Hi, we need a lockable front bezel for our 2U rack server. Colocation customers share aisles and want something across the bays so nobody walks off with a drive (the smallest we fit is 70 mm wide). It goes on and off by hand from the cold aisle, no tools, server running: 15 N at most to release, 30 N to push on. Locked, it must take a 100 N pull at mid-height anywhere along its length, and a thumb shoving at the release with 100 N. The middle mustn't bow out more than 5 mm under that pull, or a hand gets behind it.

The server is already tooled. Its ears' inner faces are 445 mm apart. One ear has two pockets, 4 mm high and 5 mm deep, centred 39 mm above and 28 mm below the server's centre line. The other has two slots, 2 mm high and 6 mm deep, 39 mm above and below. The front wall of all four is 7.2 mm ahead of the chassis face; the pockets stop 2.5 mm short of that face, the slots run back to it. Stay inside the 2U panel height (88.1 mm) and 25 mm of depth. Within 20 mm of each end, stay under 16 mm, so fingers reach the rail levers. Nothing may stick out behind, since the drives are there. The server draws 750 W of heat's worth of air at a 15 K rise, so at least half the front across the bays must be open.

We'll build 100,000 a year and I'd like a factory cost near $15. Keep it under 0.45 kg, with plastics to UL 94 V-0. It's the face of the product, so it should look deep and sculpted, not like a flat screen. We need at least 75 x 10 mm for a name, plus a second badge in another colour; both change by customer without touching the main tooling. The key has to travel with the bezel and not get lost in the box.

---

## Air in, drives stay in

750 W at 15 K needs 750 / (1.2 × 1005 × 15) = 0.041 m³/s, or 41 l/s. The openings can be large, because they only have to stop a 70 mm drive. Hexagonal cells at a 46.5 mm pitch with webs of 5.8 mm at the rear measure 47 mm from corner to corner, so no drive passes.

The webs widen to 6.6 mm at the front. Full cells are then (39.9 / 46.5)² = 74% open, and the rails, badges and lock bring the whole field down to an estimated 60%. The air moves at about 2 m/s.

## Spanning 445 mm without bowing

A pull at mid-length bends the grille like a beam on two supports. Two lengthwise webs, 5.8 wide and 12 deep, cross the middle section, so I = 2 × 5.8 × 12³ / 12 = 1,670 mm⁴. In aluminium, two such webs running the full length would bow by 100 × 444³ / (48 × 71,000 × 1,670) = 1.5 mm. The real webs zigzag between junctions: the rails add stiffness and the twist of the slanted webs takes some away, so this is only a first estimate.

| Choice | Option | Result |
|---|---|---|
| Grille | Glass-filled nylon, webs 3 mm wide and 17 mm deep to use the full 25 mm | About 9 mm of bow by the same sum; fails 5 mm |
| | Folded, pierced steel sheet | Stiff enough, but it is the flat screen the brief rejects, and seats for lock and badges become extra pieces |
| | Die-cast zinc | 2.4 times as dense as aluminium; passes 0.6 kg even if the frame is only half the mass |
| | **Die-cast aluminium** | Chosen |
| Ends | A latch at each end | Two sliders, two buttons, and a lock that must reach both |
| | **Fixed pegs at one end, a latch at the other** | Chosen; half the mechanism, one thumb |
| Catches | Moulded with the button, 1.6 mm wide, 6 mm high under the end plate | 50 × 9.7 / (1.6 × 6² / 6) = 51 MPa; acetal allows about 39 |
| | **Steel sheet** | Chosen |
| Lock | In the end block | 19.7 mm deep with its cam; only 16 mm allowed there |
| | **At a web junction, 47.5 mm from the end** | Chosen; needs a sliding bolt |

The cost aim also favours the casting: grille, rails, end plates, lock boss and badge bar are one piece, and only two holes need tapping.

## Pegs first, then a click

Two pegs go into the pockets and act as a loose hinge. Their rear faces taper by 15 degrees, so the bezel can swing. A pull presses the peg cap against the frame's end plate, so its screws only keep it from tilting. The lower peg is nearer mid-height and takes 100 × 39 / 67 = 58 N. With 1 mm of gap to the ear, that acts at 2.5 mm: 58 × 2.5 / (3.1 × 4² / 6) = 18 MPa.

At the other end a 1.2 mm steel slider has two folded catches that reach 4 mm. Their ramps lie 33 degrees off the push, and their holding faces are square, so a pull cannot cam them out. The slider bears on the end plate and the springs carry no pull. The neck of each catch is 2.6 mm high: 50 × 9.7 / (1.2 × 2.6² / 6) = 360 MPa. Hardened C45 at about 950 MPa yield allows 570.

The slider is pressed onto an acetal button, which runs between two ribs of the latch cap. The stroke is 4.5 mm, 0.5 more than the reach. Two springs of 0.4 mm wire, 4 mm across with 13 coils, give 0.37 N/mm each: 2 × 0.37 × 5 = 3.7 N at rest and 2 × 0.37 × 9.5 = 7.0 N at full stroke.

## A lock that never feels the thumb

The key turns a cam by 90 degrees. Its pin, 6 mm off the axis, moves the bolt by 2 × 6 × sin 45° = 8.5 mm. Locked, two teeth of the bolt stand behind two heels of the slider. A thumb's 100 N goes from heels to teeth to the cap's inner wall. Each tooth has a flat of 1.6 mm between its rounded corners, so the bearing is 50 / (1.6 × 1.2) = 26 MPa. The gaps add up to 0.3 mm, so 3.7 mm of each catch's reach remains, or an estimated 3.4 mm at one catch if the button also twists. Unlocked, the teeth stand beside the heels.

## Two badges and a key

Both badges are separate mouldings screwed on from behind, so they change without touching the casting. The second badge is a hexagonal ring in another cell; its carrier also has spring fingers that hold the key for shipping.

On a plastic strip with two screws in the middle, the name badge would crease at about 20 N on one end. So a cast bar, 13 mm wide and 6 deep, backs its whole length, and a hand that reaches behind it pulls on metal: across the centre cell, 100 × 46 / 4 / ((13 − 5.3) × 6² / 6) = 25 MPa, even with a screw hole at the worst place.

Four screws hold the badge, at most 26 mm apart and 7 mm from its ends. Two ribs along it bring its section modulus to 15.4 mm³. All 100 N on the badge itself then gives 100 × 26 / 4 / 15.4 = 42 MPa between screws and 100 × 7 / 15.4 = 45 MPa at the very end; PC-ABS yields at about 55. The end screw takes 100 × 32 / 25 = 128 N, or 128 / (π × 2.2 × 5) = 4 MPa of shear round its thread. The end screws sink into the webs through 5 mm holes, and 11 mm bosses round these leave 6 mm of metal, against the web's own 5.8.

## Pieces and processes

| Piece | Material | Process and what it asks |
|---|---|---|
| Frame | Aluminium A380 | Pressure die casting, drilled, tapped, powder coated; 2 degrees of draft, cells draw to the rear |
| Latch cap, peg cap | PC-ABS V0 | Moulded; 1.5 mm walls, 1 mm ribs, open to the rear so no mould slides |
| Latch slider, lock bolt | Steel C45 | Progressive die, hardened, blackened; one thickness, bend radius 1.5 times it |
| Release button | Acetal | Moulded; cored pad, gate on an edge that neither slides nor stops |
| Lock cam | Zinc | Die cast, painted; pin, hole and slot along the pull |
| Both badges | PC-ABS V0 | Moulded; the centre badge is painted |
| Hex carrier | PC V0 | Moulded; parted at the barbs |
| Key grip | ABS V0 | Moulded over the key |
| Springs | Stainless 304 | Coiled |

Bought: a miniature tubular cam lock (M12 body) with nut and key, a washer and 18 screws.

## Filling the cap face down

1. Fit the lock and nut to the frame. Slide the greased bolt under the end plate, then fit cam, washer and screw.
2. Press the slider onto the button. Lay the latch cap face down and drop in the springs, then the button.
3. Lower the frame onto it and screw from the rear. Fit the peg cap.
4. Screw on the carrier, then both badges. Clip in the key.

Apart from the lock, which goes in from the front, all fastening is from the rear, out of reach once the bezel is on.

## Check against the brief

- **Height, depth, fit between ears:** met; 83, 20 and 444 mm, nothing behind the chassis face.
- **Fit in pockets and slots:** met as drawn; pegs 3.2 mm high in 4, catches 1.2 mm in 2, both 4 mm long. Their holding faces clear the front wall by only 0.2 mm, so the tolerances there, coating included, have to be added up before release.
- **Ends under 16 mm:** met; 14 mm at the thumb pad's ribs.
- **Mass:** met; 376 g.
- **Half open:** met, at an estimated 60%.
- **Drives held in:** met; 47 mm against 70. A finger still passes, so front buttons are not protected.
- **100 N pull:** to be tested on the grille and the name badge; catches, pegs, badge and its bar pass by the sums above, and the end plates are estimated at 65 MPa.
- **Bow under 5 mm:** to be tested; 1.5 mm is a first estimate.
- **100 N on the locked release:** to be tested. The button is the weak link, with an estimated margin of little more than a tenth, and its seat on the slider is short.
- **Release and push-on force:** to be tested; estimated 9 to 12 N and 12 to 26 N, depending on friction.
- **No tools, server running:** met.
- **UL 94 V-0:** missed for the acetal button, chosen because it slides well. The other mouldings meet it, the key grip too, where plain ABS would not. Before release the button must change to a V-0 grade of PBT with PTFE and enough glass fibre to match acetal's strength. That gives less before it breaks, so the button's strength, press fit and sliding force have to be worked out and proven again. The model doesn't have this change yet: it still has the acetal button.
- **Name area:** met; 87 × 11 mm flat. **Second badge, separate tooling:** met.
- **Deep, sculpted look:** for the buyer to judge; the webs are 12 mm deep and stand 8.5 mm ahead of the rails.
- **Key travels with it:** clipped in under four barbs that overlap it by 0.45 mm each; a drop of the packed box has to show that they hold.
- **$15:** not costed; quotes for 100,000 a year are needed before release. A one-piece frame, one latch, mouldings without slides and a catalogue lock serve it.

Two more points are open. The painted frame has no earth contact: the buyer must say whether the server's static-discharge tests call for one, and if so a bare spot and a contact spring must be added. And forcing the key while the button is held in loads the bolt's neck close to its limit, which has to be tested with a hard turn of the key.

design.py (build123d, millimetres) builds the pieces and their assembly, and ends with product, the parts list, where each made piece names the folder of its shop programs. Its other words: bodies: what moves as one, the first standing still; joins: how the copies of a body hold; joints: a tree, each at 0 in the pose drawn; after: joints that move first; holds_by: the pair that keeps a setting, or hand, or load; stops: copies that meet at the end of a range; loops: pins that close a linkage; springs: their two ends; order: each copy with the way it comes from, and how far; show: about six seconds of the product at work; stands: false if it is held, hung or bolted down; mounted: what a wall, door or bench holds; along: threaded on before the wire is fixed; part_of: the larger machine; yearly: how many are made in a year; spec: the ratings, loads, sizes and flows of such a product; tools: tool points with their payload.

FILE: design.py
"""Front security bezel of a 2U rack server. It lies on its face: z runs from the badge back toward the server."""

from functools import cache
from math import cos, degrees, radians, sin, tan

from build123d import *


DRAFT, CAST_DRAFT = 1, 2
PLAY, GAP, ROOM, PIN_PLAY = 0.1, 0.2, 0.3, 0.5  # ROOM lies between a moulding and metal, PIN_PLAY across a pin's hole

# Frame
LENGTH, HEIGHT, REAR = 444, 83, 20
CELL, WEB, CELL_R = 46.5, 5.8, 1.5  # pitch across flats, web at its rear face, corner radius
WEB_FRONT, WEB_REAR, RAMP_Y, STUB_RAMP = 4, 16, 27.5, 6.5  # the webs slope back to the rails and end plates
RAIL_IN, RAIL_FRONT, RAIL_LEAN, RAIL_EDGE = 37, 12.5, 2, 0.8
CORE_Y = 34.5  # within this the cells draw to the rear, where the ejectors are; beyond it the rails draw to the front
BLOCK, PLATE = 25.5, 2  # length of an end block, thickness of its plate
MARK_D, RAIL_MARK_D, RAIL_MARK_Y, MARK_DEPTH = 4, 2.4, 38.6, 0.2  # ejector marks
CORED = 2.5  # the small holes have the size of the thinnest core pin
TAP_D, TAP_DRILL, TAP_DEPTH, DRILL_DEPTH, TAP_SCREW_LENGTH = 2, 1.6, 5, 6.5, 6  # M2
SIDE, FIELD, SEAT = CELL / 2 / cos(radians(30)), LENGTH / 2 - BLOCK, REAR - PLATE

# End blocks: x runs inward from the end of the bezel
LATCH_END, PEG_END = Pos(-LENGTH / 2, 0), Pos(LENGTH / 2, 0) * Rot(0, 0, 180)
CAP, WALL, CAP_PARTING, RAIL_END = 25, 1.5, 17, 17
CAP_THICK_END, CAP_THIN_END = 6, 11  # z of the sloping front
RIM_IN = HEIGHT / 2 - WALL
SCREW_D, SCREW_LENGTH, SINK_D = 2.2, 7, 3.8  # blunt thread-forming screws for plastics
PILOT, BOSS_D, RIB, LEAD = 1.6, 4.4, 1, 0.6
LATCH_SCREWS = [(x, s * y) for x, y in ((4.8, 33.5), (20, 30.5)) for s in (1, -1)]
LATCH_PINS, LATCH_HOLES = ([(x, y), (x, -y)] for x, y in ((4, 26.5), (11.5, 24.5)))
EAR_Y, CORNER_NOTCH = 23.5, 7.5
PEG_SCREWS = [(4.8, -31), (4.8, -13), (4.8, 29), (11.5, -31), (11.5, 29)]
PEG_PINS, PEG_PIN_D, PEG_HOLE = [(11.5, -13), (15.5, 20)], 2.9, (11.5, 24)
PLATE_MARKS = [LATCH_END * Pos(9, -5.5, REAR), PEG_END * Pos(15.5, 4, REAR)]
TONGUE_Y, TONGUE_W, TONGUE_L = 4, 20, 10
PEG_YS, PEG_W, PEG_TAPER = (-39, 28), 3.2, 15
REACH, HOLD_Z = 4, 13  # pegs and catches enter pockets in the server's ears, which have its maker's own sizes

# Latch
STROKE, STEEL, BEND_R = 4.5, 1.2, 1.8
SLIDER_Z = SEAT - GAP - STEEL
FLANGE_X, FLANGE_Y, FLANGE_Z = (7.2, 12.1), RIM_IN - 0.5, 11.6
BEND_Y, BEND_Z, CATCH_YS = FLANGE_Y - STEEL - BEND_R, SLIDER_Z - BEND_R, (FLANGE_Y - STEEL / 2, STEEL / 2 - FLANGE_Y)
HOOK_X, HOOK_TOP, HOOK_TIP, HOOK_RAMP, RELIEF, RELIEF_W = 2.6, 19.8, 0.8, 33, 0.6, 1.5
SLIDER_X, WAIST_Y, ARM_X, ARM_Y = (2, 10.5), 18, 6, 25
HEEL_X, HEEL_Y, HEEL_W = 15.2, 7, 4.8  # two heels of the slider, one at each side of the thumb pad, meet the lock bolt
STUDS, STUD_D, STUD_TIGHT = [(6, 11), (6, -11)], 2.2, 0.08  # the slider is pressed onto two studs of the button
PIN_X, PIN_Y, PIN_D, PIN_EAR, PIN_SLOT = 15.5, 24.5, 2, 2.2, (14, 22.5)
PAD_X, PAD_L, PAD_Z, PAD_RIBS, RUNNER_W = 6.6, 7.5, 6.5, 2.2, 2.5
SLED_X, SLED_W, SLED_Z, BAR_Z = (WALL + PLAY, CAP - WALL - PLAY - STROKE), 14, 13, 15.1  # the button runs between the cap's two middle ribs
UNDER_Z, LANE_W = SLIDER_Z - 2 * ROOM, 5  # the button's level where it passes under the lock bolt, and the lane for each tooth
SPRING_WIRE, SPRING_D, SPRING_COILS, SPRING_FREE, SPRING_FITTED = 0.4, 4, 13, 17, 12
GUIDE_Y, BLADE_W, BED_Z = (SLED_W + RIB) / 2 + PLAY, 2, SLIDER_Z - PLAY
SPRING_X, SPRING_Y, SPRING_Z = CAP - WALL - PLAY - SPRING_FITTED, GUIDE_Y + (RIB + SPRING_D) / 2 + GAP, BAR_Z - PLAY - SPRING_D / 2
RIB_YS = GUIDE_Y, 2 * SPRING_Y - GUIDE_Y, 18.5

# Miniature tubular cam lock: head 15 x 4, body M12 x 1, 10.5 long and 10 across flats, a quarter turn
LOCK_X, LOCK_Y = LENGTH / 2 - 6.5 * SIDE, -CELL / 2
LOCK_AT = LATCH_END * Pos(LOCK_X, LOCK_Y)
HEAD_D, LOCK_D, LOCK_FLATS, LOCK_LENGTH, LOCK_TURN = 15, 12, 10, 10.5, 90
NUT_FLATS, NUT_H, LOCK_BOSS_D, LOCK_BOSS_Z, SOCKET_D = 15, 2.5, 17.5, 11.5, 22
SPINDLE_D, STUB_D, STUB_FLATS, KEYWAY = 8, 5.5, 4, 4
CAM_SCREW_D, CAM_SCREW_LENGTH, WASHER_D, WASHER_T = 2.5, 6, 6, 0.5
STOP_R, STOP_W, STOP_ARC = 4.7, 1.2, (-45, 5)  # a lug on the lock's body, inside the root of its thread, runs in a slot of the cam
CAM_D, CAM_T, CAM_ANGLE = 15.5, 1.6, 225
CRANK_R, CRANK_D = 6, 2.5  # the cam's pin
BODY_END = WEB_FRONT + LOCK_LENGTH
FORK_Z, CAM_Z = BODY_END + GAP, BODY_END + 2 * GAP + STEEL

# Lock bolt: a leg that slides along the cap's inner wall, a neck round the screw boss, an arm along the rail and a fork under the cam
THROW = 2 * CRANK_R * sin(radians(LOCK_TURN / 2))
LEG_X, LEG_Y, TOOTH_W = (HEEL_X + STROKE + ROOM, CAP - WALL - PLAY), -28, 3
TAIL_X, TAIL_Y = PIN_X + STROKE + PIN_D / 2 + ROOM, 20
NECK_X, NECK_Y = (LATCH_SCREWS[-1][0] + BOSS_D / 2 + PLAY, BLOCK + GAP), -24.7
BOLT_ARM_Y, BED_Y, ELBOW_X, JOGGLE_X, JOGGLE = (-37.7, -34.4), -38.4, (37.3, 40.5), 28, 35
FORK_X, FORK_Y = (LOCK_X - CRANK_R - 3.4, LOCK_X - STUB_D / 2 - ROOM), LOCK_Y - THROW / 2
FORK_GAP, PRONG = CRANK_D + GAP, 1.8

# Centre badge, and the frame's bar behind it
BACK_L, BACK_W, BACK_Z, BACK_LOW = 89, 13, 10, 8  # the screws' heads lie at BACK_Z, the badge's bosses stand at BACK_LOW
BACK_SINK_D, BACK_BOSS_D = 4.6, 11  # the end screws sink into the webs, and a boss makes up for each hole
BADGE_SCREWS = [(-38, 0), (-13, 0), (13, 0), (38, 0)]
BADGE_L, BADGE_W, BADGE_RIB_Y = 90, 14, 3.6

# Hexagonal badge and key store; hexagons are measured from centre to side
HEX_AT = Pos(4.5 * SIDE, CELL / 2)
HEX_TOP, HEX_OPEN = 13.5, 12
RING, RING_REAR, RING_SCREWS = 19.3, 11.5, [(-19, 0), (19, 0)]
RING_FRONT, RING_BEVEL, RING_WALL, LIP, LIP_Z = 2.5, 16, 1.4, 21.8, WEB_FRONT - GAP
LEDGE_X, LEDGE_W, LEDGE_T = 9, 4.5, 2.2
CARRIER, CARRIER_T, CARRIER_BAR, EAR_L, EAR_W, EAR_SCREWS = 18, 2, 14, 61, 8.4, [(-SIDE, 0), (SIDE, 0)]
KEY_D, KEY_L, KEY_GRIP_D, KEY_GRIP_L = 6.5, 23, 10, 14
KEY_BORE, KEY_CUTS, KEY_FLAT, KEY_FLAT_L = 4.5, (0.8, 1.6, 1.2, 2), 0.8, 3
KEY_EYE, KEY_WINGS, WING_TIP = (-4.4, 4.4), [(1, 4), (5.3, 2.2)], 9.3  # x and width of each
KEY_Z = RING_REAR + KEY_D / 2
FINGER_T, FINGER_L, FINGER_GAP, BARB, BARB_L, BARB_Z = 1.4, 7.5, 1.1, 0.45, 1.2, (16.35, 16.9)
TAPPED = [HEX_AT * Pos(*p, WEB_REAR) for p in EAR_SCREWS]

LOW, FROM_X = (Align.CENTER, Align.CENTER, Align.MIN), (Align.MIN, Align.CENTER)


def drafted(sketch, z0, z1, draft=DRAFT):
    """The sketch at z0, drawn to z1 and narrowing on the way."""
    solid = Solid.extrude_taper(sketch.face(), (0, 0, abs(z1 - z0)), draft)
    return (solid if z1 > z0 else solid.mirror(Plane.XY)).translate((0, 0, z0))


def block(x0, x1, y, width, z0, z1, draft=DRAFT, radius=0, edge=0):
    """A drafted rib, pad or pocket from x0 to x1, centred on y; radius rounds its corners, and edge its end at z1."""
    with BuildSketch() as plan:
        with Locations((x0, y)):
            Rectangle(x1 - x0, width, align=FROM_X)
        if radius:
            fillet(plan.vertices(), radius)
    solid = drafted(plan.sketch, z0, z1, draft)
    return solid.fillet(edge, solid.edges().filter_by_position(Axis.Z, z1 - 0.01, z1 + 0.01)) if edge else solid


def rib(x0, x1, y, top, width=RIB):
    """A rib of a cap, with its sizes at its top."""
    grow = top * tan(radians(DRAFT / 2))
    return block(x0 - grow, x1 + grow, y, width + 2 * grow, 0, top, DRAFT / 2)


def post(d, z0, z1, draft=DRAFT / 2):
    """A round boss, pin or cored hole, d across at z1 and wider at z0."""
    h = abs(z1 - z0)
    return Solid.make_cone(d / 2 + h * tan(radians(draft)), d / 2, h, Plane((0, 0, z0), z_dir=(0, 0, z1 - z0)))


def pin(d, z0, z1, lead=LEAD):
    """A post with a pointed lead-in."""
    return post(d, z0, z1 - lead) + post(d - 2 * lead * tan(radians(30)), z1 - lead, z1, 30)


def about_x(half):
    return half + [(x, -y, *r) for x, y, *r in reversed(half)]


def about_y(half):
    return half + [(-x, y, *r) for x, y, *r in reversed(half)]


def rounded(corners):
    """A sketch from corners (x, y) or (x, y, radius)."""
    turn = sum(a[0] * b[1] - b[0] * a[1] for a, b in zip(corners, corners[1:] + corners[:1]))
    with BuildSketch() as outline:
        Polygon(*[c[:2] for c in corners[::1 if turn > 0 else -1]])
        for x, y, r in (c for c in corners if len(c) == 3):
            fillet(outline.vertices().sort_by_distance((x, y, 0))[0], r)
    return outline.sketch


def double_d(d, flats):
    with BuildSketch() as section:
        Circle(d / 2)
        Rectangle(d, flats, mode=Mode.INTERSECT)
    return section.sketch


def frame_basin():
    """The room behind the honeycomb, which stands forward of the rails and end plates."""
    with BuildPart() as basin:
        with BuildSketch(Plane.YZ):
            Polygon(*about_y([(RAMP_Y, WEB_REAR), (RAIL_IN, REAR)]))
        extrude(amount=FIELD, both=True)
        with BuildSketch(Plane.XZ):
            Polygon(*about_y([(FIELD - STUB_RAMP, WEB_REAR), (FIELD, REAR)]))
        extrude(amount=RAIL_IN, both=True, mode=Mode.INTERSECT)
        dip = post(SOCKET_D, REAR, LOCK_BOSS_Z, 17)  # the webs dip for the nut's socket
        add(LOCK_AT * dip.fillet(0.6, dip.edges().sort_by(Axis.Z)[:1]))
        with Locations(LATCH_END):  # a bed for the lock bolt's arm
            add(block(BLOCK, LOCK_X, FORK_Y, 2 * (FORK_Y - BED_Y), REAR, FORK_Z - ROOM, CAST_DRAFT))
    return basin.part


def lock_hole():
    return LOCK_AT * drafted(double_d(LOCK_D + 4 * GAP, LOCK_FLATS + 4 * GAP), LOCK_BOSS_Z, WEB_FRONT, CAST_DRAFT)


def end_plates():
    edge, side, corner = WALL + ROOM, RIM_IN - ROOM, FLANGE_Y - STEEL - 4 * GAP
    inner = [(BLOCK + 2, side), (BLOCK + 2, RAIL_IN), (BLOCK, RAIL_IN, CELL_R)]
    latch = about_x([(edge, EAR_Y, 0.5), (0, EAR_Y, 0.5), (0, corner, 0.5), (CORNER_NOTCH, corner, 0.5), (CORNER_NOTCH, side, 0.5), *inner])
    y0, y1, deep = TONGUE_Y - TONGUE_W / 2 - ROOM, TONGUE_Y + TONGUE_W / 2 + ROOM, TONGUE_L + ROOM
    peg = about_x([(edge, side, 1), *inner]) + [(edge, y0, 1), (deep, y0, 1.2), (deep, y1, 1.2), (edge, y1, 1)]
    return [end * drafted(rounded(outline), REAR, SEAT, CAST_DRAFT) for end, outline in ((LATCH_END, latch), (PEG_END, peg))]


def ejector_marks():
    """One at most free junctions of the webs, where each web meets a rail, and on each end plate."""
    corners = [(3 * SIDE * i, s, t) for i in range(-2, 3) for s in (1, -1) for t in (1, -1)]
    run = SIDE / 2 + (RAIL_MARK_Y - CELL / 2) * tan(radians(30))
    webs = [Pos(x + s * SIDE / 2, t * CELL / 2, WEB_REAR) for x, s, t in corners] + [Pos(s * 4 * SIDE, 0, WEB_REAR) for s in (1, -1)]
    free = [at for at in webs if all((at.position - used.position).length > CELL / 2 for used in [LOCK_AT, *TAPPED])]
    rails = [Pos(x + s * run, t * RAIL_MARK_Y, REAR) for x, s, t in corners[:3] + corners[4:]]  # but for the one in the lock bolt's bed
    marks = [(at, MARK_D) for at in free + PLATE_MARKS] + [(at, RAIL_MARK_D) for at in rails]
    return Part([at * post(d, 0, -MARK_DEPTH, 25) for at, d in marks])


def cells(z0, z1):
    """The openings of the honeycomb, narrowing from z0 to z1; the rails cut off the outer rows."""
    with BuildPart() as between_rails:
        with BuildSketch(Plane.YZ):
            Polygon(*about_y([(RAIL_IN + RAIL_LEAN * REAR / (REAR - RAIL_FRONT), 0), (RAIL_IN, REAR)]))
        extrude(amount=CELL, both=True)
    with BuildSketch() as hexagon:
        RegularPolygon((CELL - WEB) / 2 + abs(WEB_REAR - z0) * tan(radians(CAST_DRAFT)), 6, major_radius=False)
    openings = []
    for row in range(-2, 3):
        cell = Pos(0, row * CELL / 2) * drafted(hexagon.sketch, z0, z1, CAST_DRAFT) & between_rails.part
        cell = cell.solid().fillet(CELL_R, [e for e in cell.edges() if e.bounding_box().size.Z > 1])
        openings += [Pos(1.5 * SIDE * column, 0) * cell for column in range(-5, 6) if (column + row) % 2 == 0]
    return openings


def core_room(reach=FIELD):
    """Where the cells draw to the rear."""
    return block(-reach, reach, 0, 2 * CORE_Y, REAR, 0, CAST_DRAFT)


def rail_section():
    out = HEIGHT / 2
    return [(RAIL_IN, REAR), (RAIL_IN + RAIL_LEAN, RAIL_FRONT), (out - (REAR - RAIL_FRONT) * tan(radians(CAST_DRAFT)), RAIL_FRONT), (out, REAR - RAIL_EDGE), (out - RAIL_EDGE, REAR)]


def honeycomb_form():
    """The slab that the cells are cut from. Its middle webs run on into the end plates."""
    end = [(FIELD - (REAR - z) * tan(radians(CAST_DRAFT)), z) for z in (CAP_THICK_END, SEAT)]
    with BuildPart() as slab:
        with BuildSketch(Plane.YZ):
            Polygon(*about_y([(RAMP_Y, WEB_FRONT), *rail_section()[1:]]))
        extrude(amount=LENGTH / 2, both=True)
        with BuildSketch(Plane.XZ):
            Polygon(*about_y([(FIELD - STUB_RAMP, WEB_FRONT), *end, (FIELD + PLATE, SEAT), (FIELD + PLATE, REAR)]))
        extrude(amount=HEIGHT, both=True, mode=Mode.INTERSECT)
    return slab.part


def frame_casting():
    with BuildPart() as frame:
        add(honeycomb_form())
        add([cell - core_room(LENGTH) for cell in cells(0, REAR) if abs(cell.center().Y) > WEB], mode=Mode.SUBTRACT)
        with BuildSketch(Plane.YZ):
            Polygon(*rail_section())
            mirror(about=Plane.YZ)
        extrude(amount=LENGTH / 2, both=True)
        add(block(RAIL_END - LENGTH / 2, LENGTH / 2 - RAIL_END, 0, LENGTH, REAR, 0, CAST_DRAFT), mode=Mode.INTERSECT)
        with Locations(LATCH_END):  # a shelf hides the lock bolt's arm from the front, and the rail is relieved for its neck
            add(block(BLOCK + LEAD, ELBOW_X[1], -RAIL_IN, 2 * (RAIL_IN - CORE_Y + 1), SEAT, RAIL_FRONT, CAST_DRAFT))
            add(block(0, BLOCK + LEAD, -RAIL_IN, -2 * (BED_Y + RAIL_IN), SEAT, 0, -CAST_DRAFT), mode=Mode.SUBTRACT)
        add([cell & core_room() for cell in cells(REAR, 0)], mode=Mode.SUBTRACT)
        add(end_plates())
        add([frame_basin(), ejector_marks()], mode=Mode.SUBTRACT)
        add(block(-BACK_L / 2, BACK_L / 2, 0, BACK_W, WEB_FRONT, BACK_Z, CAST_DRAFT, radius=2))  # the bar behind the centre badge
        with Locations(BADGE_SCREWS[::3]):
            add(post(BACK_BOSS_D, WEB_FRONT, WEB_REAR, CAST_DRAFT))
            add(post(BACK_SINK_D, WEB_REAR, BACK_Z, CAST_DRAFT), mode=Mode.SUBTRACT)
        with Locations(BADGE_SCREWS):  # the badge's bosses enter from the front
            add(post(BOSS_D + 2 * ROOM, WEB_FRONT, BACK_LOW, CAST_DRAFT), mode=Mode.SUBTRACT)
            add(post(CORED, BACK_Z, BACK_LOW, CAST_DRAFT), mode=Mode.SUBTRACT)
        add(LOCK_AT * post(LOCK_BOSS_D, WEB_FRONT, LOCK_BOSS_Z, CAST_DRAFT) & honeycomb_form())
        add(LOCK_AT * post(LOCK_BOSS_D - 1, LOCK_BOSS_Z, WEB_FRONT, CAST_DRAFT))  # the seat of the lock's head
        add(lock_hole(), mode=Mode.SUBTRACT)
        with Locations([LATCH_END * Pos(*p, REAR) for p in LATCH_SCREWS] + [PEG_END * Pos(*p, REAR) for p in PEG_SCREWS]):
            CounterSinkHole(CORED / 2, SINK_D / 2, PLATE, 90)
        with Locations([LATCH_END * Pos(p) for p in LATCH_PINS + LATCH_HOLES] + [PEG_END * Pos(PEG_HOLE)]):
            add(post(CORED, REAR, SEAT, CAST_DRAFT), mode=Mode.SUBTRACT)
        with Locations([PEG_END * Pos(p) for p in PEG_PINS]):
            add(post(PEG_PIN_D + PIN_PLAY, REAR, SEAT, 10), mode=Mode.SUBTRACT)
        with BuildSketch(mode=Mode.PRIVATE) as pin_slot:
            SlotOverall(PIN_SLOT[1] - PIN_SLOT[0], PIN_D + 2 * PIN_PLAY)
        with Locations([LATCH_END * Pos(sum(PIN_SLOT) / 2, y) for y in (PIN_Y, -PIN_Y)]):
            add(drafted(pin_slot.sketch, REAR, SEAT, CAST_DRAFT), mode=Mode.SUBTRACT)
    return frame.part


def make_frame():
    with BuildPart() as frame:
        add(frame_casting())
        with Locations(TAPPED):
            Hole(TAP_D / 2, TAP_DEPTH)
            Hole(TAP_DRILL / 2, DRILL_DEPTH)
    return frame.part


@cache
def cap_form(inset=0):
    """The outside of an end cap, or with an inset the room in it."""
    front = Plane((0, 0, CAP_THIN_END + inset), z_dir=(CAP_THIN_END - CAP_THICK_END, 0, CAP))
    with BuildPart() as form:
        plan = (inset, CAP - inset, 0, HEIGHT - 2 * inset, CAP_PARTING)
        add(block(*plan, 0, radius=1.2))
        add(block(*plan, REAR, -DRAFT if inset else DRAFT, radius=1.2))
        split(bisect_by=front)
        fillet(form.faces().sort_by(Axis.Z)[0].edges(), 0.6 if inset else 0.9)
    return form.part


def cap_shell(screws, fittings):
    """A tray with cored screw bosses, cut down for the end plate and the rails. Its fittings stand on the floor."""
    with BuildPart() as cap:
        add(fittings)
        for x, y in screws:
            with Locations((x, y)):
                add(post(BOSS_D, 0, SEAT))
            if min(x, CAP - x) < WALL + BOSS_D:  # tied to the wall
                add(rib(*((0, x) if x < CAP / 2 else (x, CAP)), y, BED_Z))
        add(cap_form(WALL / 2), mode=Mode.INTERSECT)
        add(cap_form() - cap_form(WALL))
        add(block(RAIL_END - ROOM, 2 * CAP, 0, 2 * HEIGHT, REAR, SEAT, CAST_DRAFT), mode=Mode.SUBTRACT)
        with GridLocations(0, HEIGHT, 1, 2):
            add(block(RAIL_END - ROOM, 2 * CAP, 0, HEIGHT - 2 * (RAIL_IN - 2 * GAP), REAR, RAIL_FRONT - ROOM, CAST_DRAFT), mode=Mode.SUBTRACT)
        for x, y in screws:
            floor = CAP_THIN_END + (CAP_THICK_END - CAP_THIN_END) * x / CAP + WALL + GAP
            with Locations((x, y)):
                add(post(PILOT, SEAT, floor), mode=Mode.SUBTRACT)
    return cap.part

def make_latch_cap():
    """Its ribs guide the button, pocket the springs and carry the lock bolt."""
    guides, floor, posts_x = (TAIL_X - PLAY, LEG_X[0] - PLAY), SPRING_Z - SPRING_D / 2 - PLAY, FLANGE_X[1] + STROKE + ROOM
    with BuildPart() as fittings:
        for side, guide in zip((1, -1), guides):
            for y, bed_x in zip(RIB_YS, (LEG_X[0], LEG_X[0], posts_x)):
                add([rib(0, CAP, side * y, BAR_Z - PLAY), rib(bed_x, CAP, side * y, BED_Z)])
            add(rib(posts_x, guide, side * RIB_YS[2], SEAT - GAP))
            add(rib(SPRING_X + STROKE + ROOM, CAP, side * SPRING_Y, floor))  # each spring has a bed, and two cheeks that hold it until the button is in
            add(rib(SPRING_X - RIB, SPRING_X - GAP, side * SPRING_Y, BAR_Z - PLAY, RIB_YS[1] - RIB_YS[0]) - block(0, CAP, side * SPRING_Y, BLADE_W + 3 * GAP, BAR_Z, 0, DRAFT / 2))
        with Locations(LATCH_PINS):
            add(pin(CORED - PIN_PLAY, 0, REAR - ROOM))
    with BuildPart() as cap:
        add(cap_shell(LATCH_SCREWS, fittings.part))
        add(block(PAD_X - GAP, PAD_X + PAD_L + STROKE + GAP, 0, SLED_W, SLED_Z, 0, radius=1), mode=Mode.SUBTRACT)  # the pad's window
        add(block(-WALL, 2 * WALL, 0, 2 * (FLANGE_Y - GAP), REAR, SEAT), mode=Mode.SUBTRACT)
        with Locations([(0, y) for y in CATCH_YS]):  # slots for the catches
            add(block(-WALL, 2 * WALL, 0, STEEL + 4 * ROOM, REAR, HOLD_Z - PLAY), mode=Mode.SUBTRACT)
        add(block(LEG_X[1] - GAP, 2 * CAP, -RAIL_IN, 2 * (RAIL_IN + NECK_Y + THROW + LEAD), REAR, BED_Z), mode=Mode.SUBTRACT)  # the bolt's neck passes here
        for guide, end, y, width in ((guides[0], CAP - WALL, 0, -2 * LEG_Y), (guides[1], TAIL_X, -RIB_YS[2], TOOTH_W)):  # lead-ins for the bolt
            add(block(guide - LEAD, end + LEAD, y, width, SEAT, SEAT - LEAD - PLAY, 45), mode=Mode.SUBTRACT)
    return cap.part

def tongue_hollow():
    """It cores out the tongue from the front."""
    return block(-CAP, TONGUE_L + GAP - WALL, TONGUE_Y, TONGUE_W + 2 * (GAP - WALL), 0, SEAT, radius=1.5)


def peg_relief():
    """The pegs' rear faces fall away toward their tips, to lead them in and to let the bezel swing on them."""
    with BuildPart() as relief:
        with BuildSketch(Plane.XZ):
            Polygon((0, CAP_PARTING), (-CAP, CAP_PARTING), (-CAP, CAP_PARTING - CAP * tan(radians(PEG_TAPER))))
        extrude(amount=HEIGHT, both=True)
    return relief.part


def make_peg_cap():
    with BuildPart() as fittings:
        add(block(-CAP, TONGUE_L + GAP, TONGUE_Y, TONGUE_W + 2 * GAP, 0, REAR, radius=1.2))
        with Locations(PEG_PINS):
            add(pin(PEG_PIN_D, 0, REAR - GAP, 1))
    with BuildPart() as cap:
        add(cap_shell(PEG_SCREWS, fittings.part))
        add(tongue_hollow(), mode=Mode.SUBTRACT)
        for y in PEG_YS:
            add(block(-REACH, WALL - GAP, y, PEG_W, CAP_PARTING, HOLD_Z, radius=0.8, edge=LEAD) - peg_relief())
    return cap.part


def button_hollow():
    return block(PAD_X + WALL, PAD_X + PAD_L - WALL, 0, SLED_W - 2 * (WALL + GAP), SLIDER_Z, PAD_Z + WALL, radius=0.8, edge=0.5)


def make_release_button():
    """A ribbed thumb pad on a greased sled. Two blades take up the springs, and two pins show the stroke in the end plate's slots."""
    (x0, x1), waist, ear = SLED_X, RIB_YS[1] + 1, PIN_EAR
    with BuildPart() as button:
        with BuildSketch(Plane.XY.offset(BAR_Z)):
            add(rounded(about_x([(x0, ARM_Y - 1, 1), (ARM_X, ARM_Y - 1, 1), (ARM_X, PIN_Y + ear, 1), (PIN_X + ear, PIN_Y + ear, 2), (PIN_X + ear, PIN_Y - ear, 2), (FLANGE_X[1], PIN_Y - ear, 1),
                                 (FLANGE_X[1], waist, 2), (HEEL_X, waist, 1), (HEEL_X, SLED_W / 2, 0.5), (x1, SLED_W / 2, 0.5)])))
        extrude(amount=SLIDER_Z - BAR_Z)
        add(block(HEEL_X - 1, CAP, 0, HEIGHT, SEAT, UNDER_Z), mode=Mode.SUBTRACT)  # it passes under the lock bolt
        with Locations([(0, y + THROW) for y in (HEEL_Y, -HEEL_Y)]):  # lanes for the teeth of the unlocked bolt
            add(block(SLIDER_X[1], CAP, 0, LANE_W, SEAT, UNDER_Z), mode=Mode.SUBTRACT)
        with GridLocations(0, SLED_W - RUNNER_W, 1, 2):
            add(block(x0, x1, 0, RUNNER_W, BAR_Z, SLED_Z, DRAFT / 2, radius=0.5))
        add(block(PAD_X, PAD_X + PAD_L, 0, SLED_W - 2 * GAP, BAR_Z, PAD_Z, radius=1, edge=0.6))
        with Locations((PAD_X + PAD_L / 2, 0)), GridLocations(PAD_RIBS, 0, 3, 1):
            add(block(-0.6, 0.6, 0, SLED_W - 4, PAD_Z, PAD_Z - 0.5, 20))
        with GridLocations(0, 2 * SPRING_Y, 1, 2):
            add(block(SPRING_X - WALL, SPRING_X, 0, BLADE_W, BAR_Z, SPRING_Z - SPRING_D / 2 - ROOM, DRAFT / 2, edge=ROOM))
        with Locations((PIN_X, PIN_Y), (PIN_X, -PIN_Y)):
            add(pin(PIN_D, UNDER_Z, REAR - GAP))
        with BuildSketch(Plane.XY.offset(SLIDER_Z)), Locations(STUDS):
            Circle((STUD_D + STUD_TIGHT) / 2)
        extrude(amount=STEEL - PLAY)
        chamfer(button.faces(Select.LAST).filter_by(Plane.XY).group_by(Axis.Z)[-1].edges(), GAP)
        add(button_hollow(), mode=Mode.SUBTRACT)
    return button.part


# Half the slider's outline: its outer and its inner edge (x, y) from the middle to a flange, and the flange with its catch (x, z)
SLIDER_BACK = [(SLIDER_X[0], ARM_Y, 1), (FLANGE_X[0], ARM_Y, 1.5), (FLANGE_X[0], BEND_Y)]
SLIDER_EDGE = [(SLIDER_X[1], HEEL_Y - HEEL_W / 2, 0.6), (HEEL_X, HEEL_Y - HEEL_W / 2, 0.6), (HEEL_X, HEEL_Y + HEEL_W / 2, 0.6), (SLIDER_X[1], HEEL_Y + HEEL_W / 2, 0.6),
               (SLIDER_X[1], WAIST_Y, 1), (FLANGE_X[1], WAIST_Y + 2, 1), (FLANGE_X[1], BEND_Y)]
CATCH = [(FLANGE_X[1], BEND_Z), (FLANGE_X[1], FLANGE_Z, 0.8), (ARM_X, FLANGE_Z, 1), (WALL + 0.5, HOLD_Z, 1), (-REACH, HOLD_Z, 0.6), (-REACH, HOLD_Z + HOOK_TIP, 0.6),
         ((HOOK_TOP - HOLD_Z - HOOK_TIP) * tan(radians(HOOK_RAMP)) - REACH, HOOK_TOP, 0.6), (HOOK_X, HOOK_TOP, 0.6), (HOOK_X, SEAT - RELIEF, 1),
         (FLANGE_X[0] - RELIEF_W, BEND_Z - RELIEF, 1), (FLANGE_X[0], BEND_Z - RELIEF, 0.5), (FLANGE_X[0], BEND_Z)]


def make_latch_slider():
    """Each catch has a ramp toward the server and a square holding face."""
    with BuildPart() as slider:
        with BuildSketch(Plane.XZ.offset(FLANGE_Y)):
            add(rounded(CATCH))
        extrude(amount=-STEEL)
        with BuildSketch(Plane.YZ.offset(FLANGE_X[0])):
            with Locations((-BEND_Y, BEND_Z)):
                Circle(BEND_R + STEEL)
                Circle(BEND_R, mode=Mode.SUBTRACT)
                Rectangle(CAP, CAP, align=(Align.MAX, Align.MIN), mode=Mode.INTERSECT)
        extrude(amount=FLANGE_X[1] - FLANGE_X[0])
        mirror(about=Plane.XZ)
        with BuildSketch(Plane.XY.offset(SLIDER_Z)):
            add(rounded(about_x(SLIDER_BACK + SLIDER_EDGE[::-1])))
            with Locations(STUDS):
                Circle(STUD_D / 2, mode=Mode.SUBTRACT)
        extrude(amount=STEEL)
    return slider.part


def tooth(y, root=LEG_X[0]):
    return [(LEG_X[0], y - TOOTH_W / 2, 0.6), (HEEL_X + GAP, y - TOOTH_W / 2, 0.8), (HEEL_X + GAP, y + TOOTH_W / 2, 0.6), (root, y + TOOTH_W / 2, 0.6)]


# The bolt's outline (x, y): the part with the teeth, and the part with the fork
BOLT_HEAD = [*tooth(-HEEL_Y), *tooth(HEEL_Y, TAIL_X), (TAIL_X, TAIL_Y, 0.8), (LEG_X[1], TAIL_Y, 0.8)]
BOLT_FOOT = [(LEG_X[1], NECK_Y, 0.6), (NECK_X[1], NECK_Y, 1), (NECK_X[1], BOLT_ARM_Y[1], 1.2), (ELBOW_X[0], BOLT_ARM_Y[1], 1.5), (FORK_X[0], FORK_Y - FORK_GAP, 3),
             (FORK_X[0], FORK_Y + FORK_GAP / 2 + PRONG, 3), (FORK_X[1], FORK_Y + FORK_GAP / 2 + PRONG, 0.6), (FORK_X[1], FORK_Y + FORK_GAP / 2, 0.4),
             (FORK_X[0] + PRONG, FORK_Y + FORK_GAP / 2, 1.3), (FORK_X[0] + PRONG, FORK_Y - FORK_GAP / 2, 1.3), (FORK_X[1], FORK_Y - FORK_GAP / 2, 0.4),
             (FORK_X[1], FORK_Y - FORK_GAP / 2 - PRONG, 1), (ELBOW_X[1], BOLT_ARM_Y[0], 1.5), (NECK_X[0], BOLT_ARM_Y[0], 1), (NECK_X[0], LEG_Y, 0.6), (LEG_X[0], LEG_Y, 0.6)]


def make_lock_bolt():
    """Locked, its teeth stand square behind the slider's heels and the cap's wall backs them, so that a thumb's push never reaches the lock. It is greased."""
    middle, drop = BEND_R + STEEL / 2, SLIDER_Z - FORK_Z
    corner = JOGGLE_X + middle * tan(radians(JOGGLE / 2))
    with BuildPart() as bolt:
        with BuildSketch(Plane.XZ.shift_origin((0, 0, FORK_Z + STEEL / 2))):
            with BuildLine():
                FilletPolyline((0, drop), (corner, drop), (corner + drop / tan(radians(JOGGLE)), 0), (LOCK_X, 0), radius=middle)
                offset(amount=STEEL / 2)
            make_face()
        extrude(amount=HEIGHT, both=True)
        with BuildSketch():
            add(rounded(BOLT_HEAD + BOLT_FOOT))
        extrude(amount=REAR, mode=Mode.INTERSECT)
    return bolt.part


def make_spring():
    with BuildPart() as spring:
        Cylinder(SPRING_D / 2, SPRING_FITTED, align=LOW)
        Hole(SPRING_D / 2 - SPRING_WIRE)
    return spring.part


def make_lock_body():
    with BuildPart() as body:
        Cylinder(HEAD_D / 2, WEB_FRONT, align=LOW)
        chamfer(body.edges().sort_by(Axis.Z)[0], 1.5)
        with BuildSketch(Plane.XY.offset(WEB_FRONT)):
            add(double_d(LOCK_D, LOCK_FLATS))
        extrude(amount=LOCK_LENGTH)
        with BuildSketch(Plane.XY.offset(BODY_END)):
            SlotArc(Edge.make_circle(STOP_R, Plane.XY, *STOP_ARC), STOP_W)
        extrude(amount=CAM_Z + CAM_T - BODY_END)
        Hole((SPINDLE_D + PLAY) / 2)
        Cylinder((SPINDLE_D + 1 + PLAY) / 2, WALL, align=LOW, mode=Mode.SUBTRACT)
    return body.part


def make_lock_spindle():
    with BuildPart() as spindle:
        Cylinder(SPINDLE_D / 2, BODY_END, align=LOW)
        Cylinder(STUB_D / 2, CAM_Z, align=LOW)
        Cylinder((SPINDLE_D + 1) / 2, WALL - PLAY / 2, align=LOW)
        with BuildSketch(Plane.XY.offset(CAM_Z)):
            add(double_d(STUB_D, STUB_FLATS), rotation=CAM_ANGLE + 90)
        extrude(amount=CAM_T - PLAY)
        with BuildSketch():  # keyway
            Circle(KEY_D / 2 + PLAY)
            Circle(KEY_BORE / 2 - PLAY, mode=Mode.SUBTRACT)
            with Locations((0, KEY_BORE / 2 - GAP)):
                Rectangle(1.2, 1.2)
        extrude(amount=KEYWAY, mode=Mode.SUBTRACT)
        with Locations((0, 0, CAM_Z)):
            Hole(CAM_SCREW_D / 2, CAM_SCREW_LENGTH)
    return spindle.part


def make_lock_nut():
    with BuildPart() as nut:
        with BuildSketch():
            RegularPolygon(NUT_FLATS / 2, 6, major_radius=False)
            Circle(LOCK_D / 2, mode=Mode.SUBTRACT)
        extrude(amount=NUT_H)
    return nut.part


def make_cam_washer():
    with BuildPart() as washer:
        Cylinder(WASHER_D / 2, WASHER_T, align=LOW)
        Hole((CAM_SCREW_D + GAP) / 2)
    return washer.part


def make_lock_cam():
    """A disc with a crank pin toward the front. It covers the bolt's fork, which it traps against the lock's body."""
    play = degrees(GAP / STOP_R)
    with BuildPart() as cam:
        add(post(CAM_D, 0, CAM_T, 2 * DRAFT))
        with Locations((CRANK_R, 0)):
            add(post(CRANK_D, 0, -STEEL - GAP, DRAFT))
        with BuildSketch():
            add(double_d(STUB_D + PLAY, STUB_FLATS + PLAY), rotation=90)
            SlotArc(Edge.make_circle(STOP_R, Plane.XY, STOP_ARC[0] - CAM_ANGLE + play, STOP_ARC[1] - CAM_ANGLE + LOCK_TURN - play), STOP_W + 2 * GAP)
        extrude(amount=CAM_T, taper=-DRAFT, mode=Mode.SUBTRACT)
    return cam.part


def badge_hollow():
    return block(WALL - BADGE_L / 2, BADGE_L / 2 - WALL, 0, BADGE_W - 2 * WALL, WEB_FRONT, WALL, radius=1, edge=0.5)


def make_centre_badge():
    with BuildPart() as badge:
        add(block(-BADGE_L / 2, BADGE_L / 2, 0, BADGE_W, WEB_FRONT - PLAY, 0, 2 * DRAFT, radius=2.5, edge=1))
        add(badge_hollow(), mode=Mode.SUBTRACT)
        with Locations(BADGE_SCREWS):  # it stands on these bosses
            add(post(BOSS_D, WALL, BACK_LOW))
            add(post(PILOT, BACK_LOW, WALL), mode=Mode.SUBTRACT)
        with GridLocations(0, 2 * BADGE_RIB_Y, 1, 2):  # two ribs stiffen it from end to end
            add(block(1 - BADGE_L / 2, BADGE_L / 2 - 1, 0, RIB, WALL, WEB_FRONT - PLAY, DRAFT / 2))
    return badge.part


def cell_outline(size, top, bottom=None, radius=1):
    """A hexagon that is cut off, or drawn out, on the rail's side."""
    tip, slant, bottom = size / cos(radians(30)), tan(radians(30)), bottom or size
    return rounded(about_y([(tip - bottom * slant, -bottom, radius), (tip, 0, radius), (tip - top * slant, top, radius)]))


def ring_funnel(wall=0):
    wide = HEX_OPEN + wall + (RING_REAR - RING_FRONT) * tan(radians(RING_BEVEL))
    return drafted(cell_outline(wide, RING, radius=3 + wall), RING_FRONT, RING_REAR, RING_BEVEL)


def ring_channel():
    return drafted(cell_outline(RING - RING_WALL, HEX_TOP - RING_WALL, radius=0.6), RING_REAR, RING_FRONT + RING_WALL) - ring_funnel(RING_WALL)


def make_hex_badge():
    with BuildPart() as ring:
        add(drafted(cell_outline(RING + PLAY, HEX_TOP + PLAY, radius=1.5), LIP_Z, RING_REAR))
        add(drafted(cell_outline(LIP, HEX_TOP + PLAY, radius=1.5), LIP_Z, RING_FRONT))  # a push from the front lands this lip on the webs
        add([ring_channel(), ring_funnel()], mode=Mode.SUBTRACT)
        with Locations(RING_SCREWS):
            add(post(BOSS_D, RING_FRONT + RING_WALL, WEB_REAR))
            add(post(PILOT, WEB_REAR, RING_FRONT + RING_WALL), mode=Mode.SUBTRACT)
        with PolarLocations(0, 2):  # the key lies on these ledges
            add(block(LEDGE_X, RING, 0, LEDGE_W, RING_REAR, RING_REAR - LEDGE_T) & ring_funnel(RING_WALL / 2))
        add(block(-KEY_L / 2, GAP - LEDGE_X - LEAD, 0, LEDGE_W - GAP, RING_REAR, RING_REAR + KEY_FLAT))  # its flat lies on this pad, so that it can't roll
    return ring.part


def make_hex_carrier():
    jaw, crest, tip = KEY_D / 2 + PLAY, KEY_D / 2 - BARB, KEY_GRIP_L / 2 + GAP
    with BuildPart() as carrier:
        with BuildSketch(Plane.XY.offset(WEB_REAR)):
            add(cell_outline(CARRIER, HEX_TOP, CARRIER - 2, radius=2))
            RectangleRounded(EAR_L, EAR_W, 2.5)
            with Locations((0, -HEX_OPEN - 0.5)):
                RectangleRounded(CARRIER_BAR, CARRIER, 1, align=(Align.CENTER, Align.MAX), mode=Mode.SUBTRACT)
            add(cell_outline(HEX_OPEN, HEX_OPEN, HEX_OPEN - 1), mode=Mode.SUBTRACT)
            RectangleRounded(2 * (tip + FINGER_L), 2 * (jaw + FINGER_T + FINGER_GAP), 0.4, mode=Mode.SUBTRACT)
            with GridLocations(2 * tip + FINGER_L, 2 * jaw + FINGER_T, 2, 2):  # spring fingers for the key
                Rectangle(FINGER_L, FINGER_T)
            with Locations(EAR_SCREWS + RING_SCREWS):
                Circle(CORED / 2, mode=Mode.SUBTRACT)
        extrude(amount=CARRIER_T)
        with BuildSketch(Plane.YZ.offset(tip), Plane.YZ.offset(-tip - BARB_L)):  # barbs
            Polygon((jaw, WEB_REAR), (jaw, WEB_REAR + CARRIER_T), (crest, BARB_Z[1]), (crest, BARB_Z[0]))
            mirror(about=Plane.YZ)
        extrude(amount=BARB_L)
    return carrier.part


def make_key():
    """The lock's tubular key, along x, with a flatted shank for its grip."""
    with BuildPart() as key:
        with BuildSketch(Plane.YZ):
            add(double_d(KEY_D - 1, KEY_D - 2.5))
        extrude(amount=KEY_GRIP_L / 2, both=True)
        with BuildSketch(Plane.YZ.offset(KEY_GRIP_L / 2), Plane.YZ.offset(-KEY_L / 2)):
            Circle(KEY_D / 2)
        extrude(amount=(KEY_L - KEY_GRIP_L) / 2)
        with BuildSketch(Plane.YZ.offset(KEY_L / 2)):  # bore and driving tab
            Circle(KEY_BORE / 2)
            with Locations((0, KEY_BORE / 2 - GAP)):
                Rectangle(1, 0.8, mode=Mode.SUBTRACT)
        extrude(amount=-KEYWAY, mode=Mode.SUBTRACT)
        with Locations((-KEY_L / 2, 0, -KEY_D / 2)):
            Box(2 * KEY_FLAT_L, KEY_D, 2 * KEY_FLAT, mode=Mode.SUBTRACT)
        for i, depth in enumerate(KEY_CUTS):
            with Locations(Rot(45 + 90 * i, 0, 0) * Pos(KEY_L / 2, KEY_D / 2, 0) * Rot(0, 90, 0)):
                Hole(0.6, depth)
    return key.part


def make_key_grip():
    r, half, (eye_x, eye_d) = KEY_GRIP_D / 2, KEY_GRIP_L / 2, KEY_EYE
    with BuildPart() as grip:
        with BuildSketch():
            Polygon(*about_y([(half, 0), (half, KEY_D / 2), (half - 0.4, r)]))
        revolve(axis=Axis.X)
        with BuildSketch():  # an eye for a ring, and two wings for the fingers
            for (x, width), corner in [(KEY_EYE, eye_d / 2 - PLAY), *[(wing, 0.6) for wing in KEY_WINGS]]:
                with Locations((x, -WING_TIP / 2)):
                    RectangleRounded(width, WING_TIP, corner)
            with Locations((eye_x, eye_d / 2 - WING_TIP)):
                Circle(0.9, mode=Mode.SUBTRACT)
        extrude(amount=1, both=True)
        add(make_key(), mode=Mode.SUBTRACT)
    return grip.part


def make_screw(d, length, head_d, head_h=0):
    """A cross-recessed screw: a pan head on z = 0, or without a height a countersunk head under it."""
    head = [(d / 2, 0), (head_d / 2, 0), (head_d / 2, 0.55 * head_h), (0.3 * head_d, head_h)] if head_h else [(d / 2, (d - head_d) / 2), (head_d / 2, 0)]
    with BuildPart() as screw:
        with BuildSketch(Plane.XZ):
            Polygon((0, -length), (0.4 * d, -length), (d / 2, 0.1 * d - length), *head, (0, head_h))
        revolve(axis=Axis.Z)
        with Locations((0, 0, head_h)), PolarLocations(0, 2, angular_range=180):
            Box(head_d / 2, 0.5, 1.4, mode=Mode.SUBTRACT)
    return screw.part

if __name__ == "__main__":
    spring = make_spring()
    cap_screw = make_screw(SCREW_D, SCREW_LENGTH, SINK_D)
    badge_screw = make_screw(SCREW_D, SCREW_LENGTH, 3.9, 1.5)
    frame_screw = make_screw(TAP_D, TAP_SCREW_LENGTH, 4, 1.6)
    assembly = Compound(children=[
        Pos(0, 0) * make_frame(),  # Frame-1
        LATCH_END * make_latch_cap(),  # Latch cap-1
        PEG_END * make_peg_cap(),  # Peg cap-1
        LATCH_END * make_latch_slider(),  # Latch slider-1
        LATCH_END * make_release_button(),  # Release button-1
        *[LATCH_END * Pos(SPRING_X, y, SPRING_Z) * Rot(0, 90, 0) * spring for y in (SPRING_Y, -SPRING_Y)],  # Spring
        LOCK_AT * make_lock_body(),  # Lock body-1
        LOCK_AT * make_lock_spindle(),  # Lock spindle-1
        LOCK_AT * Pos(0, 0, LOCK_BOSS_Z) * make_lock_nut(),  # Lock nut-1
        LATCH_END * make_lock_bolt(),  # Lock bolt-1
        LOCK_AT * Pos(0, 0, CAM_Z) * Rot(0, 0, CAM_ANGLE) * make_lock_cam(),  # Lock cam-1
        LOCK_AT * Pos(0, 0, CAM_Z + CAM_T) * make_cam_washer(),  # Cam washer-1
        LOCK_AT * Pos(0, 0, CAM_Z + CAM_T + WASHER_T) * make_screw(CAM_SCREW_D, CAM_SCREW_LENGTH, 5.7, 1.5),  # Cam screw-1
        Pos(0, 0) * make_centre_badge(),  # Centre badge-1
        HEX_AT * make_hex_badge(),  # Hex badge-1
        HEX_AT * make_hex_carrier(),  # Hex carrier-1
        HEX_AT * Pos(0, 0, KEY_Z) * make_key(),  # Key-1
        HEX_AT * Pos(0, 0, KEY_Z) * make_key_grip(),  # Key grip-1
        *[LATCH_END * Pos(*p, REAR) * cap_screw for p in LATCH_SCREWS],  # Cap screw
        *[PEG_END * Pos(*p, REAR) * cap_screw for p in PEG_SCREWS],  # Cap screw
        *[Pos(*p, BACK_Z) * badge_screw for p in BADGE_SCREWS],  # Badge screw
        *[HEX_AT * Pos(*p, WEB_REAR + CARRIER_T) * badge_screw for p in RING_SCREWS],  # Badge screw
        *[hole * Pos(0, 0, CARRIER_T) * frame_screw for hole in TAPPED],  # Frame screw
    ])


def copies(name, first, last):
    return [f"{name}-{i}" for i in range(first, last + 1)]


def thread(d, pitch, z0, z1, male=True):
    return [{"male": male, "d": d, "pitch": pitch, "from": [0, 0, z0], "to": [0, 0, z1]}]


LOCK = "miniature tubular cam lock M12 x 10.5, quarter turn, 4 pins"
DARK, SCREW, UP, DOWN = "#48423a", {"material": "steel", "finish": "#645e55 paint"}, [0, 0, 1], [0, 0, -1]
product = {
    "name": "2U server front bezel",
    "yearly": 100000,
    "part_of": "2U rack server",
    "stands": False, "mounted": ["Peg cap-1", "Latch slider-1"],  # the server's ears hold the pegs and the slider's catches
    "pieces": {
        "Frame": {"folder": "frame", "material": "aluminium A380", "finish": DARK + " paint"},
        "Latch cap": {"folder": "latch_cap", "material": "PC-ABS V0", "finish": DARK + " plastic"},
        "Peg cap": {"folder": "peg_cap", "material": "PC-ABS V0", "finish": DARK + " plastic"},
        "Latch slider": {"folder": "latch_slider", "material": "steel C45", "finish": "blackened steel"},
        "Release button": {"folder": "release_button", "material": "acetal (POM)", "finish": "#2a2724 plastic"},
        "Spring": {"folder": "spring", "material": "stainless steel 304", "finish": "stainless steel"},
        "Lock bolt": {"folder": "lock_bolt", "material": "steel C45", "finish": "blackened steel"},
        "Lock cam": {"folder": "lock_cam", "material": "zinc", "finish": DARK + " paint"},
        "Centre badge": {"folder": "centre_badge", "material": "PC-ABS V0", "finish": "#6b6760 paint"},
        "Hex badge": {"folder": "hex_badge", "material": "PC-ABS V0", "finish": "#1c2c58 plastic"},
        "Hex carrier": {"folder": "hex_carrier", "material": "PC V0", "finish": "#505058 clear"},
        "Key grip": {"folder": "key_grip", "material": "ABS V0", "finish": "#38312c plastic"},
        "Lock body": {"bought": LOCK, "material": "zinc", "finish": "chrome", "grams": 7, "threads": thread(LOCK_D, 1, BODY_END, WEB_FRONT)},
        "Lock spindle": {"bought": LOCK, "material": "zinc", "finish": "chrome", "grams": 4, "threads": thread(CAM_SCREW_D, 0.45, CAM_Z + CAM_T - PLAY, CAM_Z - CAM_SCREW_LENGTH, False)},
        "Lock nut": {"bought": "cam lock body nut M12 x 1, 15 across flats, with a nylon locking patch", "material": "steel", "finish": "zinc steel", "grams": 1.6, "threads": thread(LOCK_D, 1, 0, NUT_H, False)},
        "Key": {"bought": "tubular key without a grip, cut to match the lock", "material": "steel", "finish": "nickel", "grams": 4},
        "Cam washer": {"bought": "ISO7089 M2.5", **SCREW},
        "Cam screw": {"bought": "truss head screw JIS B 1111 M2.5 x 6 with a nylon locking patch", **SCREW, "grams": 0.4, "threads": thread(CAM_SCREW_D, 0.45, 0, -CAM_SCREW_LENGTH)},
        "Frame screw": {"bought": "pan head screw ISO 7045 M2 x 6 with a nylon locking patch", **SCREW, "grams": 0.25, "threads": thread(TAP_D, 0.4, 0, -TAP_SCREW_LENGTH)},
        "Cap screw": {"bought": "countersunk thread-forming screw for plastics 2.2 x 7", **SCREW, "grams": 0.2, "threads": thread(SCREW_D, -1, -1, -SCREW_LENGTH)},
        "Badge screw": {"bought": "pan head thread-forming screw for plastics 2.2 x 7", **SCREW, "grams": 0.25, "threads": thread(SCREW_D, -1, 0, -SCREW_LENGTH)},
    },
    "bodies": {"frame": ["Frame-1"], "slider": ["Latch slider-1", "Release button-1"], "spindle": ["Lock spindle-1", "Lock cam-1", "Cam washer-1", "Cam screw-1"],
               "bolt": ["Lock bolt-1"]},
    "joins": [["Release button-1", "Latch slider-1", "press"], ["Key grip-1", "Key-1", "overmould"],
              ["Key-1", "Hex carrier-1", "snap"]],  # the key is clipped in for shipping, and pulls out by hand
    "joints": [
        {"name": "lock", "type": "hinge", "on": "frame", "moves": "spindle", "at": LOCK_AT.position, "axis": DOWN, "range": [0, LOCK_TURN],
         "holds_by": ["Lock spindle-1", "Lock body-1"]},  # by the pin tumblers inside the lock
        {"name": "bolt", "type": "slide", "on": "frame", "moves": "bolt", "at": (LATCH_END * Pos(LEG_X[0], 0, SLIDER_Z)).position, "axis": [0, 1, 0], "range": [0, THROW]},
        {"name": "latch", "type": "slide", "on": "frame", "moves": "slider", "at": (LATCH_END * Pos(PAD_X, 0, SLIDER_Z)).position, "axis": [1, 0, 0],
         "range": [0, STROKE], "after": {"lock": LOCK_TURN}},
    ],
    "loops": [{"type": "slot", "between": ["bolt", "spindle"], "at": (LOCK_AT * Rot(0, 0, CAM_ANGLE) * Pos(CRANK_R, 0, FORK_Z + STEEL / 2)).position, "axis": UP, "along": [1, 0, 0]}],
    "stops": [*[{"joint": "lock", "at": at, "between": ["Lock cam-1", "Lock body-1"]} for at in (0, LOCK_TURN)],
              *[{"joint": "latch", "at": at, "between": ["Release button-1", "Latch cap-1"]} for at in (0, STROKE)]],
    "springs": [{"copy": f"Spring-{i}", "from": ["slider", (LATCH_END * Pos(SPRING_X, y, SPRING_Z)).position],
                 "to": ["frame", (LATCH_END * Pos(SPRING_X + SPRING_FITTED, y, SPRING_Z)).position]} for i, y in ((1, SPRING_Y), (2, -SPRING_Y))],
    "order": [
        {"put": ["Frame-1"]},
        {"put": ["Lock body-1", "Lock spindle-1"], "from": DOWN, "travel": 25},
        {"put": ["Lock nut-1"], "from": UP, "travel": 15},
        {"put": ["Lock bolt-1"], "from": [-1, 0, 0], "travel": 50},
        *[{"put": [copy], "from": UP, "travel": 15} for copy in ("Lock cam-1", "Cam washer-1", "Cam screw-1")],
        {"group": "slider", "steps": [{"put": ["Release button-1"]}, {"put": ["Latch slider-1"], "from": UP, "travel": 15}]},
        # The latch cap lies face down and is filled from above; the frame, with its lock and bolt, is lowered onto it
        {"group": "latch cap", "steps": [{"put": ["Latch cap-1"]}, {"put": copies("Spring", 1, 2), "from": UP, "travel": 15}, {"put": ["@slider"], "from": UP, "travel": 20}]},
        {"put": ["@latch cap"], "from": DOWN, "travel": 25},
        {"put": ["Peg cap-1"], "from": DOWN, "travel": 25},
        {"put": copies("Cap screw", 1, 9), "from": UP, "travel": 15},
        {"put": ["Hex carrier-1"], "from": UP, "travel": 20},
        {"put": copies("Frame screw", 1, 2), "from": UP, "travel": 15},
        {"put": ["Centre badge-1", "Hex badge-1"], "from": DOWN, "travel": 20},
        {"put": copies("Badge screw", 1, 6), "from": UP, "travel": 20},
        {"group": "key", "steps": [{"put": ["Key-1"]}, {"put": ["Key grip-1"], "from": UP, "travel": 15}]},
        {"put": ["@key"], "from": UP, "travel": 15},
    ],
    "show": [{"move": {"lock": LOCK_TURN}, "seconds": 1.5}, {"move": {"latch": STROKE}, "seconds": 1.5}, {"move": {"latch": 0}, "seconds": 1}, {"move": {"lock": 0}, "seconds": 1.5}],
    "spec": {
        "size": [LENGTH + 2 * REACH, HEIGHT, REAR], "grams": 376,
        "mates": [],  # pegs and catches have the server maker's own sizes
        "loads": [{"joint": "latch", "newtons": 100}, {"on": "Frame-1", "newtons": 100, "way": DOWN},  # a thumb's full force; the rated pull on the grille
                  *[{"on": copy, "newtons": 50, "way": UP, "at": (end * Pos(-REACH / 2, y, HOLD_Z)).position}  # that pull at one end, shared by two catches or pegs
                    for copy, end, ys in (("Latch slider-1", LATCH_END, CATCH_YS), ("Peg cap-1", PEG_END, PEG_YS)) for y in ys]],
        "swap": {"pull": DOWN, "grip": "Frame-1", "release": "latch", "tools": False},
        "air": {"in": DOWN, "watts": 750, "rise": 15},  # the server's own heat and air; the bezel draws no power
    },
}
